Teachers who run robotics lessons with a small wheeled robot car need something for the car to do besides driving. They want a servo-lifted loader bucket that screws to the front of the car. Pupils of about eight and up program it to scoop light blocks off a smooth floor, lift them clear and carry them. It is used indoors, in short bursts, and is handled by children, so edges and points must be blunt.

The car has no sensor for the bucket and no spare power beyond its servo header. The attachment arrives assembled; the teacher fits it with a cross-head screwdriver.

It is a cheap product. The maker is a small sheet-metal shop with no budget for moulds or press dies that serve only this product. One person assembles it at a bench with hand tools.

| Item | Target or limit |
|---|---|
| Yearly volume | 3,000 |
| Payload | 100 g |
| One scoop | three 20 mm cubes side by side |
| Rise of the bucket's front edge | at least 50 mm from level |
| Short-time torque at the lift axis | 0.18 N m, with no damage to the structure if the bucket is blocked |
| Mass | at most 60 g |
| Size with the bucket lowered, without the lead | at most 80 long, 90 wide, 60 mm high |
| Fixing on the car | two M3 clearance holes, 58 mm apart across the car, give or take 1 mm; top of the board about 18 mm above the floor |
| Lowered position | front edge touches the floor |
| Supply and signal | 4.8 V, three-way servo header, 2.54 mm pitch, supply in the middle |

# The design

**What the numbers ask for**

The hard part is the conflict between lift height and a small servo. A longer reach lifts higher but costs torque, and 60 g leaves little room for a bigger drive. Three load cases size the parts:
- lifting 100 g;
- the bucket blocked with the servo at its full 0.18 N m;
- a child pulling one arm sideways, which I take as 20 N.

**Decisions**

1. **One axis, driven directly.** The bucket hangs on two arms that turn about one cross axis, with the servo on that axis.
   - A parallel linkage would keep the bucket level, but it needs more links and pivots, and a level bucket with an open front can lose its load.
   - A second servo for tilt adds 12 g plus a 1.7 g horn to the other 46 g, which leaves almost nothing under 60 g for its bracket and screws.
   - With one axis the bucket tips back as it rises. After 60 degrees the floor and back wall form a V that holds the blocks.

2. **Axis 47 mm behind the lip and 38.5 mm above it.** The lip is then 60.8 mm from the axis, and a 60 degree lift from level raises it by 60 mm. At four fifths of this size the rise would be 48 mm, which is too little.

3. **A 9 g class metal-gear servo.** It stalls at 0.18 N m on 4.8 V, and I allow a third of that, 0.06 N m, in steady use.
   - A 100 g load on the middle of the floor is 50 mm from the axis: 0.98 N × 0.050 m = 0.049 N m when it is level with the axis, about 48 degrees up from the level position.
   - The bucket's own 17 g, at about 37 mm, adds 0.006 N m. The total is 0.055 N m.
   - Arms a tenth longer would use up the whole allowance.

4. **A second pivot opposite the servo.** Hung from the servo alone, a central load would tilt the small output shaft in its bearing with 0.98 N × 27.7 mm = 27 N mm. An ear on the fixed plate carries the idle arm and removes most of that for the price of one bend and one screw.

5. **The servo alone places the bucket sideways.** The idle arm stands 1.5 mm off the ear, so the two sides do not fight over position. The pivot is an M3 × 5 screw, fixed in the ear's thread with locking compound. The arm turns in a 3.2 mm hole with 0.2 mm of play under the head, so the thread never turns in use. The head also stops the arm spreading. A 20 N outward pull bends the ear's root to 20 × 8.75 / (14.7 × 1.5² / 6) = 32 MPa. The strip inboard of it is only 6.4 mm wide net across its longer slot. This moment alone gives 73 MPa there; with the pillars' reaction it is at most (20 × 8.75 + 10 × 15) / (6.4 × 1.5² / 6) = 135 MPa, still below yield. On the driven side the pull goes through the servo's flanges, and the front tab takes 13.8 N of it: 13.8 × 8.75 / (4.4 × 1.5² / 6) = 73 MPa.

6. **Two folded parts in 1.5 mm aluminium 5052-H32.** Moulding is ruled out by the tooling limit. Steel sheet of 1 mm would bring the bucket to about 33 g and the whole to 67 g. In aluminium, 1.5 mm gives three turns of an M3 thread, so no nuts are needed. The yield strength is about 160 MPa.

7. **A bucket sized by the cubes.** It is 71 mm wide between the cheeks and 28.5 mm deep to the back wall, which is 24 mm high. Five teeth, 3.5 mm long, have 1.3 mm tip radii. Eight slots in the floor and eight in the wall save about 3.6 g. At 3.4 mm wide they cannot pass a cube.

8. **A plate that threads between the moving parts.**
   - The axis is 9.5 mm above the plate's underside, which leaves 1.9 mm under the servo case.
   - The 20 mm horn reaches lower than the plate's top face. On that side the plate therefore narrows to a leg that starts 8.5 mm behind the axis and clears the horn by at least 1.6 mm.
   - The leg is 7.1 mm wide, enough for the 7 mm washer head on the pillar.

9. **Height from two 15 mm pillars.** 18.3 mm of board height, 15 mm of pillar and 9.5 mm of plate put the axis 42.8 mm above the floor. With the lip dipped 5 degrees the teeth just touch. The pillar slots are 6 mm long for an M3 screw, so each side can shift 1.5 mm.

**With the bucket blocked at 0.18 N m**

- Force at the tooth tips: 0.18 / 0.0635 = 2.8 N.
- Horn screws, 14 mm apart: 180 / 14 = 13 N each.
- Driven arm at a 3.2 mm hole: about 6 MPa.
- Servo tabs, with screws 27.6 mm apart: 180 / 27.6 = 6.5 N each. The rear tab's foot hangs on a neck 2.9 mm wide beside its bend relief. Bending there is 6.5 × 2.6 / (2.9 × 1.5² / 6) = 16 MPa, and twist adds roughly 20 MPa of shear.
- Plate leg, if it alone took the moment at the pillars: 2.8 × 76 / (0.29 × 7.1 × 1.5²) = 46 MPa of shear.

**Making the two sheet parts**

- Laser cutting and a press brake suit 3,000 a year without dedicated dies. Each part has three bends, all with a 1.5 mm inside radius.
- Bucket: fold the back wall first, then the cheeks. The wall is 66 mm wide, so the cheeks come up past it with 2.5 mm to spare on each side. Drill the idle pivot last, in line with the horn's axis, so that bend errors do not tilt the axis.
- Plate: fold the ear and tabs, then drill and tap in one jig so that servo and pivot line up. Mask the threads for anodising.
- Tumble both parts to blunt the edges, then anodise them black.

**Bought parts**

- Servo with a 180 mm lead and three-way plug
- 20 mm aluminium disc horn with a 20-tooth spline and four M3 threads on a 14 mm circle
- Two brass pillars, M3 × 15
- Seven washer-head screws M3 × 5 and three pan-head screws M2.5 × 5

The lead leaves the fixed servo case and passes under the plate, so lifting never flexes it.

**Assembly and service**

1. Screw the pillars to the plate, then the servo's flanges to the tabs.
2. Power the servo, command the lowered angle and push the horn on. The spline steps by 18 degrees, so the horn can sit up to 9 degrees off. The servo has 15 degrees of travel below the lowered position, and the program trims the error.
3. Slide the bucket's arms over horn and ear. Fit two horn screws, then the centre screw, whose 4.2 mm head passes through a 4.6 mm hole in the arm.
4. Put locking compound on the pivot screw and run it in to a 0.2 mm feeler gauge under its head.
5. On the car: two screws from below into the pillars, then the plug.

To change a servo, take off the bucket, the horn and two flange screws. The pivot screw needs fresh compound.

**Check against the brief**

| Target | Verdict |
|---|---|
| 3,000 a year, no moulds or press dies of its own | met: laser, brake and a drilling jig |
| Payload 100 g | met by calculation for three cubes wholly on the floor, whose centre is at most 46 mm from the axis: 0.98 × 0.046 + 0.006 = 0.051 of 0.06 N m. At the lip a 100 g load needs about 0.065 N m, above the steady allowance but below stall; a load centred there is not yet in the bucket |
| Three 20 mm cubes | missed: they fit, with 71 mm between the cheeks, but I expect the teeth not to get under them. A loose 33 g cube slides away at about 0.3 × 0.33 N = 0.1 N, so the cubes are scooped against a wall, and the car backs off 20 mm before it lifts, because the teeth first swing 16 mm forward. Even there the teeth's upright 1.5 mm faces only press the cubes to the wall. Before release they need a sloping, still blunt tip. A slope alone does not settle it, since any blunt nose meets a sharp-edged cube on its upright side: how low the nose can be, and how round the cubes' edges must be, has to be worked out and proven in trials |
| Rise 50 mm | met: 60 mm |
| 0.18 N m, structure undamaged | torque met at 4.8 V; by hand calculation the sheet's worst shear is 46 MPa, against a yield in shear of about 160 / √3 = 92 MPa; blocked-bucket test still to be done |
| Mass 60 g | met: 52 g declared; the fitted pieces add up to about 46 g |
| Size 80 × 90 × 60 mm | met: about 68 × 79 × 53 mm |
| Fixing, 58 ± 1 mm | met: 1.5 mm of shift on each side allows 55 to 61 mm |
| Assembly by one person with hand tools, fitting with a cross-head screwdriver | met: all ten screws are cross-recess, and the teacher drives two |
| Front edge touches the floor | met, after trimming: with the horn 9 degrees off, 6 degrees of travel remain, about 4.7 mm at the teeth |
| Supply and plug | voltage and plug met: 4.8 V servo, three-way plug of 2.54 mm pitch, red supply core in the middle. That the header can give the 0.8 A stall current is not shown; the car's maker has to confirm it |
| Blunt edges | to be tested by touch |
| Safe handling by children | missed: a stalled servo can get hot enough to burn fingers, and no thermal cut-out breaks its supply yet |
| Cheap | not costed: bought parts, sheet work and assembly have to be priced before release |

**Trade-offs I accept, and two hazards I do not**

- There is no brake: the bucket can sink when power goes off.
- The sheet parts have no end stops. The program must keep the bucket off the car's board, but pupils write it. This stays open until the car's own servo routine limits the angles or the plate gets a stop.
- The servo has no clutch or thermal cut-out, so it must not be left stalled against the floor. A pupil's program can do just that, and 4.8 V × 0.8 A = 3.8 W can make the small case hot enough to burn fingers. This I do not accept: safe handling by children is missed until a thermal cut-out breaks the supply first. The temperature at which it opens, its place on the servo case and its wiring into the red core have to be worked out, then proven in a stall test before release. The model has neither this cut-out nor the sloping tooth tips.
- The servo can turn 60 degrees in 0.12 s, which may throw the load. The program should lift in small steps.
- The bucket cannot tip forward at height. Backing away at floor level will hardly empty it: the floor slopes 5 degrees, and at a friction of 0.3 blocks start to slide at about 17. How well they slide off is to be tested; until that is shown, pupils take them out by hand.

design.py (build123d, millimetres) builds the pieces and their assembly, and ends with product, the parts list, where each made piece names the folder of its shop programs. Its other words: bodies: what moves as one, the first standing still; joins: how the copies of a body hold; joints: a tree, each at 0 in the pose drawn; cables: drawn only; order: each copy with the way it comes from, and how far; show: about six seconds of the product at work; stands: false if it is held, hung or bolted down; mounted: what a wall, door or bench holds; part_of: the larger machine; carries: the load of its use; yearly: how many are made in a year; spec: the ratings, loads, sizes and flows of such a product; drives: what moves each axis; tools: tool points with their payload.

FILE: design.py
"""Servo-lifted loader bucket for a small classroom robot car."""

import math

from build123d import *


# ---- Sheet parts
SHEET = 1.5
BEND_R = 1.5
BEND_OUT = BEND_R + SHEET
EDGE_R = 1
M3, M3_PITCH, M3_CLEAR = 3, 0.5, 3.2
M25, M25_PITCH, M25_CLEAR = 2.5, 0.45, 2.7

# ---- Bucket: origin under the middle of the lip, x to the rear
BUCKET_W = 74
FLOOR_L = 27
FLOOR_W = BUCKET_W - 2 * BEND_OUT
WALL_W, WALL_H = 66, 24
TEETH, TOOTH_PITCH, TOOTH_W, TOOTH_L, TOOTH_TIP_R = 5, 11.6, 6, 3.5, 1.3
SLOTS, SLOT_PITCH, SLOT_W = 8, 8, 3.4
FLOOR_SLOT_X, FLOOR_SLOT_L = 13.8, 17.6
WALL_SLOT_Z, WALL_SLOT_L = 13, 17
CHEEK_NOSE_Z = 3.5
CHEEK_KINK = (20, 24)
CHEEK_TOP_X = 22
PIVOT_X, PIVOT_Z = 47, 38.5
ARM_W, ARM_ANGLE = 11, 17
ARM_PITCH = 7
ARM_SPARE_HOLES = 3
ARM_TAIL, ARM_TAIL_R = 11, 5
ARM_CENTRE_HOLE = 4.6
PIVOT_END_PLAY = 0.2  # between the idle arm and the head of its pivot screw

LIP_DOWN = 5
LIFT_RANGE = (-15, 165)  # servo commands 180 to 0; 160 is the level bucket
AXIS_Z = (PIVOT_X + TOOTH_L) * math.sin(math.radians(LIP_DOWN)) + PIVOT_Z * math.cos(math.radians(LIP_DOWN))
HORN_ANGLE = ARM_ANGLE + LIP_DOWN

# ---- Servo, bought whole: origin on the output axis at the cap's outer face, z along the shaft, x toward the motor
STALL_TORQUE, SERVO_SPEED, VOLTS = 0.18, 500, 4.8  # N m; degrees a second
CASE_L, CASE_W, CASE_R, CASE_EDGE_R = 22.6, 12.2, 1, 0.3
CASE_X = (CASE_L - CASE_W) / 2
CAP_TOP, CASE_TOP, COVER_TOP, BOSS_TOP = 4.3, 15.4, 22.4, 26.3
SEAM = 0.3
FLANGE_L, FLANGE_T, FLANGE_R, FLANGE_PITCH, FLANGE_SLIT = 32.2, 2.5, 0.5, 27.6, 1.2
BOSS_D, SMALL_BOSS_D, SMALL_BOSS_X = 11.8, 5.8, 5.5
SCREW_INSET, CASE_SCREW_HEAD = 1.65, (2, 0.8)
RECESS_R, RECESS_H = 1.3, 1.2
NOTCH_W, NOTCH_H, NOTCH_DEPTH, NOTCH_Z = 3.8, 1.4, 1.5, 1.7
SHAFT_D, SHAFT_TOP = 4.8, 33.1
JOURNAL_L, JOURNAL_PLAY, SHAFT_THREAD_L = 6, 0.06, 5
SPLINE_D, SPLINE_ROOT_D, SPLINE_TEETH, SPLINE_L = 4.76, 4.3, 20, 4  # micro servo spline, 20 vee teeth on 4.76
LEAD_IN, EDGE_BREAK = 0.3, 0.2

# ---- Disc horn, bought with the servo
HORN_D, HORN_T, HUB_D, HORN_L, HORN_HOLES = 20, 2, 7, 4.5, 4
HORN_WEB, SPLINE_PLAY = 1, 0.04
HORN_FACE = SHAFT_TOP + HORN_WEB

# ---- The servo's lead
CORE_D, CORE_PITCH = 1.15, 1.2
PLUG_L, PLUG_W, PLUG_T, PLUG_PITCH = 14, 7.8, 2.6, 2.54  # three-way servo plug, 2.54 pitch
PLUG_AT = (34, 27)

# ---- Servo plate: origin on its underside, below the lift axis at the middle of the bucket
SERVO_Y = HORN_FACE - (BUCKET_W / 2 - SHEET)
AXIS_H = 9.5
PLATE_FRONT, PLATE_REAR, PLATE_HALF, WING_R = -5, 15.7, 34, 3
EAR_R, EAR_REAR, EAR_SHOULDER_Z, EAR_Y, EAR_FOOT_Y = 7, 7.7, 2.8, 32.5, 30
RELIEF = 1.2
TAB_W, TAB_ABOVE, FOOT_Y = 4.4, 6, -9.5
TAB_XS = (CASE_X - FLANGE_PITCH / 2, CASE_X + FLANGE_PITCH / 2)
TAB_Y = SERVO_Y - CASE_TOP
EAR_BEND_Y, TAB_BEND_Y = EAR_Y - BEND_R, TAB_Y + BEND_OUT
LEG_FRONT = 8.5
PLATE_SLOTS = [(3.1, 26, 9.5), (5.5, 16.5, 14.3)]  # x, y, length
PILLAR_X, PILLAR_Y, PILLAR_SLOT_L = 12.1, 29, 6

# ---- Pillars and screws
PILLAR_L, PILLAR_AF = 15, 4.7  # the kit's two pillars, with a screw in each end
SCREW_L = 5  # the kit has no nuts: its screws hold by three threads in the sheet and four in the horn
WASHER_HEAD, PAN_HEAD = (5.4, 2.3), (4.2, 1.7)  # across, high
WASHER_D, WASHER_T = 7, 0.6

UP = (Align.CENTER, Align.CENTER, Align.MIN)
DOWN = (Align.CENTER, Align.CENTER, Align.MAX)


def polar(r, degrees):
    return r * math.cos(math.radians(degrees)), r * math.sin(math.radians(degrees))


def level(z):
    return Plane.XY.offset(z)


def across(y):
    """The plane at y with sketch axes x and z; it extrudes toward -y."""
    return Plane.XZ.offset(-y)


def corners_at(sketch, *points):
    return [sketch.vertices().sort_by_distance((*p, 0))[0] for p in points]


def bend_section(turn):
    """A quarter bend about the origin; turn 0 is the first quadrant."""
    with BuildSketch() as section:
        Circle(BEND_OUT)
        Circle(BEND_R, mode=Mode.SUBTRACT)
        Rectangle(BEND_OUT, BEND_OUT, rotation=turn, align=Align.MIN, mode=Mode.INTERSECT)
    return section.sketch


# ---------------------------------------------------------------- Bucket
def on_arm(along, aside=0):
    """A point of the cheek, measured from the pivot along and across the arm."""
    (ax, az), (bx, bz) = polar(along, ARM_ANGLE), polar(aside, ARM_ANGLE + 90)
    return PIVOT_X + ax + bx, PIVOT_Z + az + bz


def arm_edge(x, aside):
    x0, z0 = on_arm(0, aside)
    return x, z0 + (x - x0) * math.tan(math.radians(ARM_ANGLE))


def tooth_outline():
    """A blunt tooth that points to -x: straight flanks, tangent to the round tip."""
    centre = TOOTH_TIP_R - TOOTH_L
    touch = math.degrees(math.atan2(TOOTH_W / 2, -centre) + math.acos(TOOTH_TIP_R / math.hypot(centre, TOOTH_W / 2)))
    x, y = polar(TOOTH_TIP_R, touch)
    with BuildSketch() as tooth:
        with BuildLine():
            Polyline((centre + x, -y), (0, -TOOTH_W / 2), (0, TOOTH_W / 2), (centre + x, y))
            ThreePointArc((centre + x, y), (-TOOTH_L, 0), (centre + x, -y))
        make_face()
    return tooth.sketch


def floor_outline():
    tooth = tooth_outline()
    with BuildSketch() as floor:
        Rectangle(FLOOR_L, FLOOR_W, align=(Align.MIN, Align.CENTER))
        with GridLocations(0, TOOTH_PITCH, 1, TEETH):
            add(tooth)
        with Locations((FLOOR_SLOT_X, 0)), GridLocations(0, SLOT_PITCH, 1, SLOTS):
            SlotOverall(FLOOR_SLOT_L, SLOT_W, mode=Mode.SUBTRACT)
    return floor.sketch


def wall_outline():
    """The back wall above its bend: sketch x is the bucket's y, sketch y its z."""
    with BuildSketch() as wall:
        with Locations((0, BEND_OUT)):
            Rectangle(WALL_W, WALL_H - BEND_OUT, align=(Align.CENTER, Align.MIN))
        fillet(wall.vertices().group_by(Axis.Y)[-1], EDGE_R)
        with Locations((0, WALL_SLOT_Z)), GridLocations(SLOT_PITCH, 0, SLOTS, 1):
            SlotOverall(WALL_SLOT_L, SLOT_W, rotation=90, mode=Mode.SUBTRACT)
    return wall.sketch


def cheek_outline(driven):
    """A cheek with its cranked arm. The driven arm runs on past the axis to the second horn screw."""
    half = ARM_W / 2
    top, crook = arm_edge(CHEEK_TOP_X, half), arm_edge(FLOOR_L, -half)
    tail = ARM_TAIL if driven else 0
    ends = on_arm(tail, -half), on_arm(tail, half)
    with BuildSketch() as cheek:
        Polygon((0, BEND_OUT), (FLOOR_L, BEND_OUT), crook, *ends, top, CHEEK_KINK, (0, CHEEK_NOSE_Z), align=None)
        fillet(corners_at(cheek, top, crook, CHEEK_KINK), EDGE_R)
        if driven:
            fillet(corners_at(cheek, *ends), ARM_TAIL_R)
            with Locations(on_arm(0)):
                Circle(ARM_CENTRE_HOLE / 2, mode=Mode.SUBTRACT)
        else:
            with Locations(on_arm(0)):
                Circle(half)
        with Locations(*[on_arm(k * ARM_PITCH) for k in range(-ARM_SPARE_HOLES, 2 if driven else 0)]):
            Circle(M3_CLEAR / 2, mode=Mode.SUBTRACT)
    return cheek.sketch


def make_bucket():
    floor, wall = floor_outline(), wall_outline()
    back_bend = bend_section(-90)
    sides = [(cheek_outline(True), -BUCKET_W / 2 + SHEET, bend_section(180), -1), (cheek_outline(False), BUCKET_W / 2, bend_section(-90), 1)]
    with BuildPart() as bucket:
        extrude(floor, amount=SHEET)
        extrude(across(WALL_W / 2) * Pos(FLOOR_L, BEND_OUT) * back_bend, amount=WALL_W)
        extrude(Plane.YZ.offset(FLOOR_L + BEND_R) * wall, amount=SHEET)
        for cheek, y, bend, side in sides:
            extrude(Plane.YZ * Pos(side * FLOOR_W / 2, BEND_OUT) * bend, amount=FLOOR_L)
            extrude(across(y) * cheek, amount=SHEET)
        with BuildSketch(across(BUCKET_W / 2)), Locations(on_arm(0)):
            Circle(M3_CLEAR / 2)  # the idle arm turns on the pivot screw, under its head
        extrude(amount=SHEET, mode=Mode.SUBTRACT)
    return bucket.part


# ---------------------------------------------------------------- Servo plate
def plate_outline():
    """The flat base, up to the start of the three bends."""
    front_tab, rear_tab = [(x - TAB_W / 2, x + TAB_W / 2) for x in TAB_XS]
    wing = EAR_REAR + RELIEF
    leg_rear = rear_tab[0] - RELIEF
    rim = [(front_tab[0], TAB_BEND_Y), (LEG_FRONT, TAB_BEND_Y), (LEG_FRONT, -PLATE_HALF), (leg_rear, -PLATE_HALF), (leg_rear, TAB_BEND_Y),
           (rear_tab[1], TAB_BEND_Y), (rear_tab[1], FOOT_Y), (PLATE_REAR, FOOT_Y), (PLATE_REAR, PLATE_HALF), (wing, PLATE_HALF), (wing, EAR_BEND_Y),
           (-EAR_R, EAR_BEND_Y), (-EAR_R, EAR_FOOT_Y), (PLATE_FRONT, EAR_FOOT_Y), (PLATE_FRONT, FOOT_Y), (front_tab[0], FOOT_Y)]
    with BuildSketch() as base:
        Polygon(*rim, align=None)
        fillet(corners_at(base, rim[2], rim[3], rim[8]), WING_R)
        fillet(corners_at(base, rim[1], rim[6], rim[7], rim[9], rim[13], rim[14], rim[15]), EDGE_R)
        with Locations((EAR_REAR + RELIEF / 2, EAR_BEND_Y), (leg_rear + RELIEF / 2, TAB_BEND_Y)):
            SlotOverall(2.5 * RELIEF, RELIEF, rotation=90, mode=Mode.SUBTRACT)  # bend reliefs
        for x, y, length in PLATE_SLOTS:
            with Locations((x, y)):
                SlotOverall(length, M3_CLEAR, mode=Mode.SUBTRACT)
        with Locations((PILLAR_X, PILLAR_Y), (PILLAR_X, -PILLAR_Y)):
            SlotOverall(PILLAR_SLOT_L, M3_CLEAR, rotation=90, mode=Mode.SUBTRACT)
    return base.sketch


def ear_outline():
    """The pivot ear above its bend, round in front, with a sloping shoulder behind."""
    touch = math.degrees(math.atan2(EAR_SHOULDER_Z, EAR_REAR) + math.acos(EAR_R / math.hypot(EAR_REAR, EAR_SHOULDER_Z)))
    on_rim = lambda degrees: Vector(polar(EAR_R, degrees)) + Vector(0, AXIS_H)
    with BuildSketch() as ear:
        with BuildLine():
            Polyline(on_rim(180), (-EAR_R, BEND_OUT), (EAR_REAR, BEND_OUT), (EAR_REAR, AXIS_H + EAR_SHOULDER_Z), on_rim(touch))
            ThreePointArc(on_rim(touch), on_rim(120), on_rim(180))
        make_face()
    return ear.sketch


def tabs_outline():
    with BuildSketch() as tabs:
        with Locations(*[(x, BEND_OUT) for x in TAB_XS]):
            Rectangle(TAB_W, AXIS_H + TAB_ABOVE - BEND_OUT, align=(Align.CENTER, Align.MIN))
        fillet(tabs.vertices().group_by(Axis.Y)[-1], EDGE_R)
    return tabs.sketch


def make_servo_plate():
    base, ear, tabs = plate_outline(), ear_outline(), tabs_outline()
    ear_bend, tab_bend = bend_section(-90), bend_section(180)
    with BuildPart() as plate:
        extrude(base, amount=SHEET)
        extrude(Plane.YZ.offset(-EAR_R) * Pos(EAR_BEND_Y, BEND_OUT) * ear_bend, amount=EAR_R + EAR_REAR)
        extrude(across(EAR_Y + SHEET) * ear, amount=SHEET)
        for x in TAB_XS:
            extrude(Plane.YZ.offset(x - TAB_W / 2) * Pos(TAB_BEND_Y, BEND_OUT) * tab_bend, amount=TAB_W)
        extrude(across(TAB_Y + SHEET) * tabs, amount=SHEET)
        with BuildSketch(across(EAR_Y + SHEET)), Locations((0, AXIS_H)):
            Circle(M3 / 2)  # tapped for the pivot screw
        extrude(amount=SHEET, mode=Mode.SUBTRACT)
        with BuildSketch(across(TAB_Y + SHEET)), Locations(*[(x, AXIS_H) for x in TAB_XS]):
            Circle(M25 / 2)  # tapped for the servo's flanges
        extrude(amount=SHEET, mode=Mode.SUBTRACT)
    return plate.part


# ---------------------------------------------------------------- Bought parts
def cross_head(width, height):
    """A pan head with a cross recess, standing on z = 0."""
    with BuildPart() as recess:
        with Locations((0, 0, height)):
            Cone(0.1 * width, 0.32 * width, 0.7 * height, align=DOWN)
        with BuildSketch():
            Rectangle(width, 0.15 * width)
            Rectangle(0.15 * width, width)
        extrude(amount=height, mode=Mode.INTERSECT)
    with BuildPart() as head:
        Cylinder(width / 2, height, align=UP)
        fillet(head.faces().sort_by(Axis.Z)[-1].edges(), 0.6 * height)
        add(recess.part, mode=Mode.SUBTRACT)
    return head.part


def case_outline(length=CASE_L, corner=CASE_R):
    with BuildSketch() as plan, Locations((CASE_X, 0)):
        RectangleRounded(length, CASE_W, corner)
    return plan.sketch


def spline_outline(play=0):
    with BuildSketch() as spline:
        diameters = (SPLINE_D, SPLINE_ROOT_D) * SPLINE_TEETH
        Polygon(*[polar((d + play) / 2, k * 180 / SPLINE_TEETH) for k, d in enumerate(diameters)], align=None)
    return spline.sketch


def make_servo_case():
    """The servo's fixed part: cap, middle case and gear cover, with motor, gears, potentiometer and board shut inside."""
    plan, flanges, screw_head = case_outline(), case_outline(FLANGE_L, FLANGE_R), cross_head(*CASE_SCREW_HEAD)
    with BuildPart() as case:
        extrude(plan, amount=COVER_TOP)
        fillet(case.faces().sort_by(Axis.Z)[0].edges(), CASE_EDGE_R)
        for z in (CAP_TOP, CASE_TOP):  # seams between the three mouldings
            with BuildSketch(level(z)):
                add(plan)
                offset(amount=-SEAM, mode=Mode.SUBTRACT)
            extrude(amount=-SEAM, mode=Mode.SUBTRACT)
        with BuildSketch(level(CASE_TOP)):  # slit mounting flanges
            add(flanges)
            with Locations((CASE_X, 0)):
                with GridLocations(FLANGE_PITCH, 0, 2, 1):
                    Circle(M25_CLEAR / 2, mode=Mode.SUBTRACT)
                with GridLocations(FLANGE_L, 0, 2, 1):
                    Rectangle(FLANGE_L - FLANGE_PITCH, FLANGE_SLIT, mode=Mode.SUBTRACT)
        extrude(amount=FLANGE_T)
        with BuildSketch(level(COVER_TOP)):  # round bosses over the output gear and the last pinion
            Circle(BOSS_D / 2)
            with Locations((SMALL_BOSS_X, 0)):
                Circle(SMALL_BOSS_D / 2)
        extrude(amount=BOSS_TOP - COVER_TOP)
        fillet(case.faces().sort_by(Axis.Z)[-1].edges(), CASE_EDGE_R)
        with BuildSketch(), Locations((CASE_X, 0)), GridLocations(CASE_L, CASE_W, 2, 2):  # the case screws' heads lie in the cap's corners
            RectangleRounded(2 * (SCREW_INSET + RECESS_R), 2 * (SCREW_INSET + RECESS_R), RECESS_R)
        extrude(amount=RECESS_H, mode=Mode.SUBTRACT)
        with Locations(Location((CASE_X, 0, RECESS_H), (180, 0, 0))), GridLocations(CASE_L - 2 * SCREW_INSET, CASE_W - 2 * SCREW_INSET, 2, 2):
            add(screw_head)
        with Locations((-CASE_W / 2, 0, NOTCH_Z)):  # the lead's way out
            Box(2 * NOTCH_DEPTH, NOTCH_W, NOTCH_H, mode=Mode.SUBTRACT)
        with Locations((0, 0, BOSS_TOP)):
            Cylinder((SHAFT_D + JOURNAL_PLAY) / 2, JOURNAL_L, align=DOWN, mode=Mode.SUBTRACT)
    return case.part


def make_servo_output():
    """The servo's moving part; origin on the shaft's end, where the horn seats."""
    spline = spline_outline()
    with BuildPart() as output:
        Cylinder(SHAFT_D / 2, SHAFT_TOP - BOSS_TOP + JOURNAL_L, align=DOWN)
        chamfer(output.faces().sort_by(Axis.Z)[-1].edges(), LEAD_IN)
        with BuildSketch():
            Circle(SHAFT_D)
            add(spline, mode=Mode.SUBTRACT)
        extrude(amount=-SPLINE_L, mode=Mode.SUBTRACT)
        Cylinder(M25 / 2, SHAFT_THREAD_L, align=DOWN, mode=Mode.SUBTRACT)
    return output.part


def make_horn():
    """Origin on the face that carries the arm."""
    socket = spline_outline(SPLINE_PLAY)
    with BuildPart() as horn:
        Cylinder(HORN_D / 2, HORN_T, align=DOWN)
        Cylinder(HUB_D / 2, HORN_L, align=DOWN)
        rims = horn.edges().filter_by(GeomType.CIRCLE)
        chamfer([e for e in rims if e.radius > HUB_D or e.center().Z < -HORN_T - 1], EDGE_BREAK)
        extrude(level(-HORN_WEB) * socket, amount=HORN_WEB - HORN_L, mode=Mode.SUBTRACT)
        with Locations((0, 0, -HORN_L)):  # lead-in for the spline
            Cone(SPLINE_D / 2 + LEAD_IN, 0, SPLINE_D / 2 + LEAD_IN, align=UP, mode=Mode.SUBTRACT)
        Cylinder(M25_CLEAR / 2, HORN_L, align=DOWN, mode=Mode.SUBTRACT)
        with PolarLocations(ARM_PITCH, HORN_HOLES):
            Cylinder(M3 / 2, HORN_T, align=DOWN, mode=Mode.SUBTRACT)
    return horn.part


def cross_screw(d, length, head, washer=None):
    """Origin under the head."""
    pan = cross_head(*head)
    with BuildPart() as screw:
        add(pan)
        if washer:
            Cylinder(washer[0] / 2, washer[1], align=UP)
        Cylinder(d / 2, length, align=DOWN)
        chamfer(screw.faces().sort_by(Axis.Z)[0].edges(), d / 10)
    return screw.part


def make_washer_head_screw():
    return cross_screw(M3, SCREW_L, WASHER_HEAD, (WASHER_D, WASHER_T))


def make_pan_head_screw():
    return cross_screw(M25, SCREW_L, PAN_HEAD)


def make_pillar():
    with BuildPart() as pillar:
        Cylinder(0.59 * PILLAR_AF, PILLAR_L, align=UP)
        chamfer(pillar.edges().filter_by(GeomType.CIRCLE), 0.08 * PILLAR_AF)
        with BuildSketch():
            RegularPolygon(PILLAR_AF / 2, 6, major_radius=False)
        extrude(amount=PILLAR_L, mode=Mode.INTERSECT)
        Cylinder(M3 / 2, PILLAR_L, align=UP, mode=Mode.SUBTRACT)
    return pillar.part


def make_plug():
    """Lies flat; the cores enter at y = 0, the car's pins at the far end. Two chamfered edges key it."""
    with BuildPart() as plug:
        Box(PLUG_W, PLUG_L, PLUG_T, align=(Align.CENTER, Align.MIN, Align.MIN))
        chamfer(plug.edges().filter_by(Axis.Y).group_by(Axis.Z)[0], 0.6)
        for y, z, size in ((0, PLUG_T / 2, (1.6, 4, 1.6)), (PLUG_L, PLUG_T / 2, (0.9, 12, 0.9)), (0.6 * PLUG_L, PLUG_T, (1.5, 3, 0.8))):
            with Locations((0, y, z)), GridLocations(PLUG_PITCH, 0, 3, 1):
                Box(*size, mode=Mode.SUBTRACT)  # wire entries, sockets, latch windows
    return plug.part


# ---------------------------------------------------------------- Places
PLATE_Z = AXIS_Z - AXIS_H
PILLAR_Z = PLATE_Z - PILLAR_L
PLATE = Location((0, 0, PLATE_Z))
BUCKET = Location((0, 0, AXIS_Z), (0, -LIP_DOWN, 0)) * Location((-PIVOT_X, 0, -PIVOT_Z))
SERVO = Location((0, SERVO_Y, AXIS_Z), (90, 0, 0))
HORN = SERVO * Location((0, 0, HORN_FACE), (0, 0, HORN_ANGLE))


def in_servo(x, y, z, turn=0):
    return SERVO * Location((x, y, z), (0, 0, turn))


def world(place, x, y, z):
    return list((place * Location((x, y, z))).position)


if __name__ == "__main__":
    pillar, washer_head_screw, pan_head_screw = make_pillar(), make_washer_head_screw(), make_pan_head_screw()
    assembly = Compound(children=[
        PLATE * make_servo_plate(),  # Servo plate-1
        BUCKET * make_bucket(),  # Bucket-1
        HORN * make_horn(),  # Horn-1
        SERVO * make_servo_case(),  # Servo case-1
        in_servo(0, 0, SHAFT_TOP, HORN_ANGLE) * make_servo_output(),  # Servo output-1
        *[in_servo(x, 0, CASE_TOP + FLANGE_T, 30) * pan_head_screw for x in TAB_XS],  # Pan-head screw
        HORN * pan_head_screw,  # Pan-head screw-3
        *[HORN * Pos(way * ARM_PITCH, 0, SHEET) * Rot(0, 0, 30) * washer_head_screw for way in (-1, 1)],  # Washer-head screw
        Location((0, BUCKET_W / 2 + PIVOT_END_PLAY, AXIS_Z), (-90, 0, 0)) * washer_head_screw,  # Washer-head screw-3
        *[Location((PILLAR_X, way * PILLAR_Y, PILLAR_Z)) * pillar for way in (-1, 1)],  # Pillar
        *[Location((PILLAR_X, way * PILLAR_Y, PLATE_Z + SHEET)) * washer_head_screw for way in (-1, 1)],  # Washer-head screw
        *[Location((PILLAR_X, way * PILLAR_Y, PILLAR_Z), (180, 0, 0)) * washer_head_screw for way in (-1, 1)],  # Washer-head screw
        Location((*PLUG_AT, 0)) * make_plug(),  # Plug-1
    ])

# ---------------------------------------------------------------- Wiring
# One rail: 4.8 V from the car's servo header, about 0.8 A with the servo stalled, under 45 mA at rest.
# The cells and the switch, which is the only stop, belong to the car.
#   Servo: its motor, potentiometer and driver are inside the bought unit; there is no brake.
#   Lead: the servo's own, 28 AWG; brown ground, red supply, orange pulses of 0.5 to 2.5 ms at 50 Hz.
# The lead's way: (place, heading, the direction from its brown to its orange core). It stays on the fixed link.
# Of its 180 mm, the spare 65 that are coiled on the car are left out
LEAD_Y = SERVO_Y - NOTCH_Z
LEAD_WAY = [
    ((NOTCH_DEPTH - CASE_W / 2, LEAD_Y, AXIS_Z), (-1, 0, 0), (0, 0, 1)),
    ((-CASE_W / 2 - 0.4, LEAD_Y, AXIS_Z), (-1, 0, 0), (0, 0, 1)),
    ((-11.2, -2.4, AXIS_Z - 5.6), (0, -0.1, -1), (-0.7, -0.7, 0)),
    ((-4, -3.5, AXIS_Z - 12.4), (1, 0, -0.3), (0, -0.7, -0.7)),
    ((8, 5, AXIS_Z - 14), (0.7, 1, 0), (1, -0.7, -0.5)),
    ((22, 18, AXIS_Z - 12), (1, 0.3, 0.1), (0, -0.5, 1)),
    ((31, 14, AXIS_Z - 15), (0.3, -1, -0.6), (-0.3, -0.6, 1)),
    ((27, 8, AXIS_Z - 24), (-0.6, 0, -1), (0, 1, 0)),
    ((PLUG_AT[0] - 4, 12, 7), (0.5, 0.6, -1), (-1, 0.5, 0)),
    ((PLUG_AT[0], PLUG_AT[1] - 5, PLUG_T / 2), (0, 1, 0), (-1, 0, 0)),
]


def lead_core(k, colour):
    way = []
    for at, heading, side in LEAD_WAY:
        heading = Vector(heading).normalized()
        side = (Vector(side) - heading * heading.dot(Vector(side))).normalized()
        way.append(["frame", list(Vector(at) + side * k * CORE_PITCH), list(heading)])
    way.append(["frame", [PLUG_AT[0] - k * PLUG_PITCH, PLUG_AT[1] + 2, PLUG_T / 2], [0, 1, 0]])
    return {"d": CORE_D, "finish": colour, "through": way}


def male(d, pitch, length):
    return [{"male": True, "d": d, "pitch": pitch, "from": [0, 0, 0], "to": [0, 0, -length]}]


def female(d, pitch, *spans):
    return [{"male": False, "d": d, "pitch": pitch, "from": list(a), "to": list(b)} for a, b in spans]


def put(*copies, way, travel):
    return {"put": list(copies), "from": way, "travel": travel}


SHAFT_END, CAP_END, ABOVE, BELOW = [0, -1, 0], [0, 1, 0], [0, 0, 1], [0, 0, -1]
SHEET_METAL = {"material": "aluminium 5052-H32", "finish": "black anodised"}
NICKELLED = {"material": "steel", "finish": "nickel"}
SERVO_UNIT = f"hobby servo micro 9 g class, metal gears, 180 degrees, {STALL_TORQUE} N m and 0.8 A at stall on {VOLTS} V, {SPLINE_TEETH}-tooth spline"

product = {
    "name": "Servo-lifted loader bucket for a small robot car",
    "yearly": 3000,
    "part_of": "classroom robot car",
    "pieces": {
        "Bucket": {"folder": "bucket", **SHEET_METAL},
        "Servo plate": {"folder": "servo_plate", **SHEET_METAL,
                        "threads": female(M25, M25_PITCH, *[[(x, TAB_Y + y, AXIS_H) for y in (0, SHEET)] for x in TAB_XS])
                        + female(M3, M3_PITCH, [(0, EAR_Y + y, AXIS_H) for y in (SHEET, 0)])},
        "Servo case": {"bought": SERVO_UNIT, "material": "PC", "finish": "#2538b8 plastic", "grams": 9.2},
        "Servo output": {"bought": SERVO_UNIT, "material": "brass", "finish": "brass", "grams": 1,
                         "threads": female(M25, M25_PITCH, [(0, 0, 0), (0, 0, -SHAFT_THREAD_L)])},
        "Horn": {"bought": f"aluminium disc horn {HORN_D} for micro servos, {SPLINE_TEETH}-tooth spline, four M3 on {2 * ARM_PITCH}",
                 "material": "aluminium", "finish": "#e4e4e0 anodised", "grams": 1.7,
                 "threads": female(M3, M3_PITCH, *[[(*polar(ARM_PITCH, k * 360 / HORN_HOLES), z) for z in (0, -HORN_T)] for k in range(HORN_HOLES)])},
        "Plug": {"bought": "servo lead 180 mm with three-way plug, 2.54 pitch, 3 A", "material": "PA6", "finish": "black plastic", "grams": 1.8},
        "Pillar": {"bought": "slim brass pillar M3 x 15, tapped through, 4.7 across flats", "material": "brass", "finish": "brass", "grams": 1.8,
                   "threads": female(M3, M3_PITCH, *[[(0, 0, z), (0, 0, PILLAR_L / 2)] for z in (0, PILLAR_L)])},
        "Washer-head screw": {"bought": "cross-recess pan screw with washer head M3 x 5", **NICKELLED, "grams": 0.7, "threads": male(M3, M3_PITCH, SCREW_L)},
        "Pan-head screw": {"bought": "cross-recess small pan screw M2.5 x 5", **NICKELLED, "grams": 0.35, "threads": male(M25, M25_PITCH, SCREW_L)},
    },
    "bodies": {
        "frame": ["Servo plate-1"],
        "bucket": ["Bucket-1", "Horn-1", "Servo output-1", "Pan-head screw-3", "Washer-head screw-1", "Washer-head screw-2"],
    },
    "joins": [["Washer-head screw-3", "Servo plate-1", "glue"]],  # locking compound holds the pivot screw in the ear's thread
    "joints": [
        # The servo's whole range; on the car the floor and the controller board leave less, and the program keeps within that
        {"name": "lift", "type": "hinge", "on": "frame", "moves": "bucket", "at": [0, 0, AXIS_Z], "axis": [0, 1, 0], "range": list(LIFT_RANGE)},
    ],
    # The horn drives the arm directly; a third of the stall torque in steady use
    "drives": [{"joint": "lift", "by": ["Servo case-1", "Servo output-1"], "rated": round(STALL_TORQUE / 3, 2), "peak": STALL_TORQUE, "speed": SERVO_SPEED, "brake": False}],
    "tools": [{"on": "Bucket-1", "at": world(BUCKET, FLOOR_SLOT_X, 0, SHEET), "payload_kg": 0.1}],
    "cables": [lead_core(-1, "#6b3a26 plastic"), lead_core(0, "#d8301c plastic"), lead_core(1, "#f08a24 plastic")],
    "order": [
        {"put": ["Servo plate-1"]},
        put("Pillar-1", "Pillar-2", way=BELOW, travel=10),
        put("Washer-head screw-4", "Washer-head screw-5", way=ABOVE, travel=15),
        put("Servo case-1", "Servo output-1", way=ABOVE, travel=20),
        put("Plug-1", way=ABOVE, travel=10),  # it comes on the servo's lead
        put("Pan-head screw-1", "Pan-head screw-2", way=SHAFT_END, travel=20),
        put("Horn-1", way=SHAFT_END, travel=10),  # with the servo powered and set to the lowered angle
        put("Bucket-1", way=[-1, 0, 0], travel=40),
        put("Washer-head screw-1", "Washer-head screw-2", "Pan-head screw-3", way=SHAFT_END, travel=10),
        put("Washer-head screw-3", way=CAP_END, travel=10),  # run in until it just grips a feeler gauge of PIVOT_END_PLAY under its head
        put("Washer-head screw-6", "Washer-head screw-7", way=BELOW, travel=10),
    ],
    "show": [
        {"move": {"lift": LIP_DOWN}, "seconds": 0.6},
        {"move": {"lift": LIP_DOWN + 60}, "seconds": 1.6},
        {"move": {"lift": LIP_DOWN + 90}, "seconds": 1},
        {"move": {"lift": LIP_DOWN + 60}, "seconds": 1},
        {"move": {"lift": 0}, "seconds": 1.8},
    ],
    "stands": False,
    "mounted": ["Pillar-1", "Pillar-2", "Washer-head screw-6", "Washer-head screw-7"],
    "carries": [{"on": ["Bucket-1"], "newtons": 1}],
    "spec": {"grams": 52, "volts": VOLTS, "loads": [{"joint": "lift", "newton_metres": STALL_TORQUE}]},
}
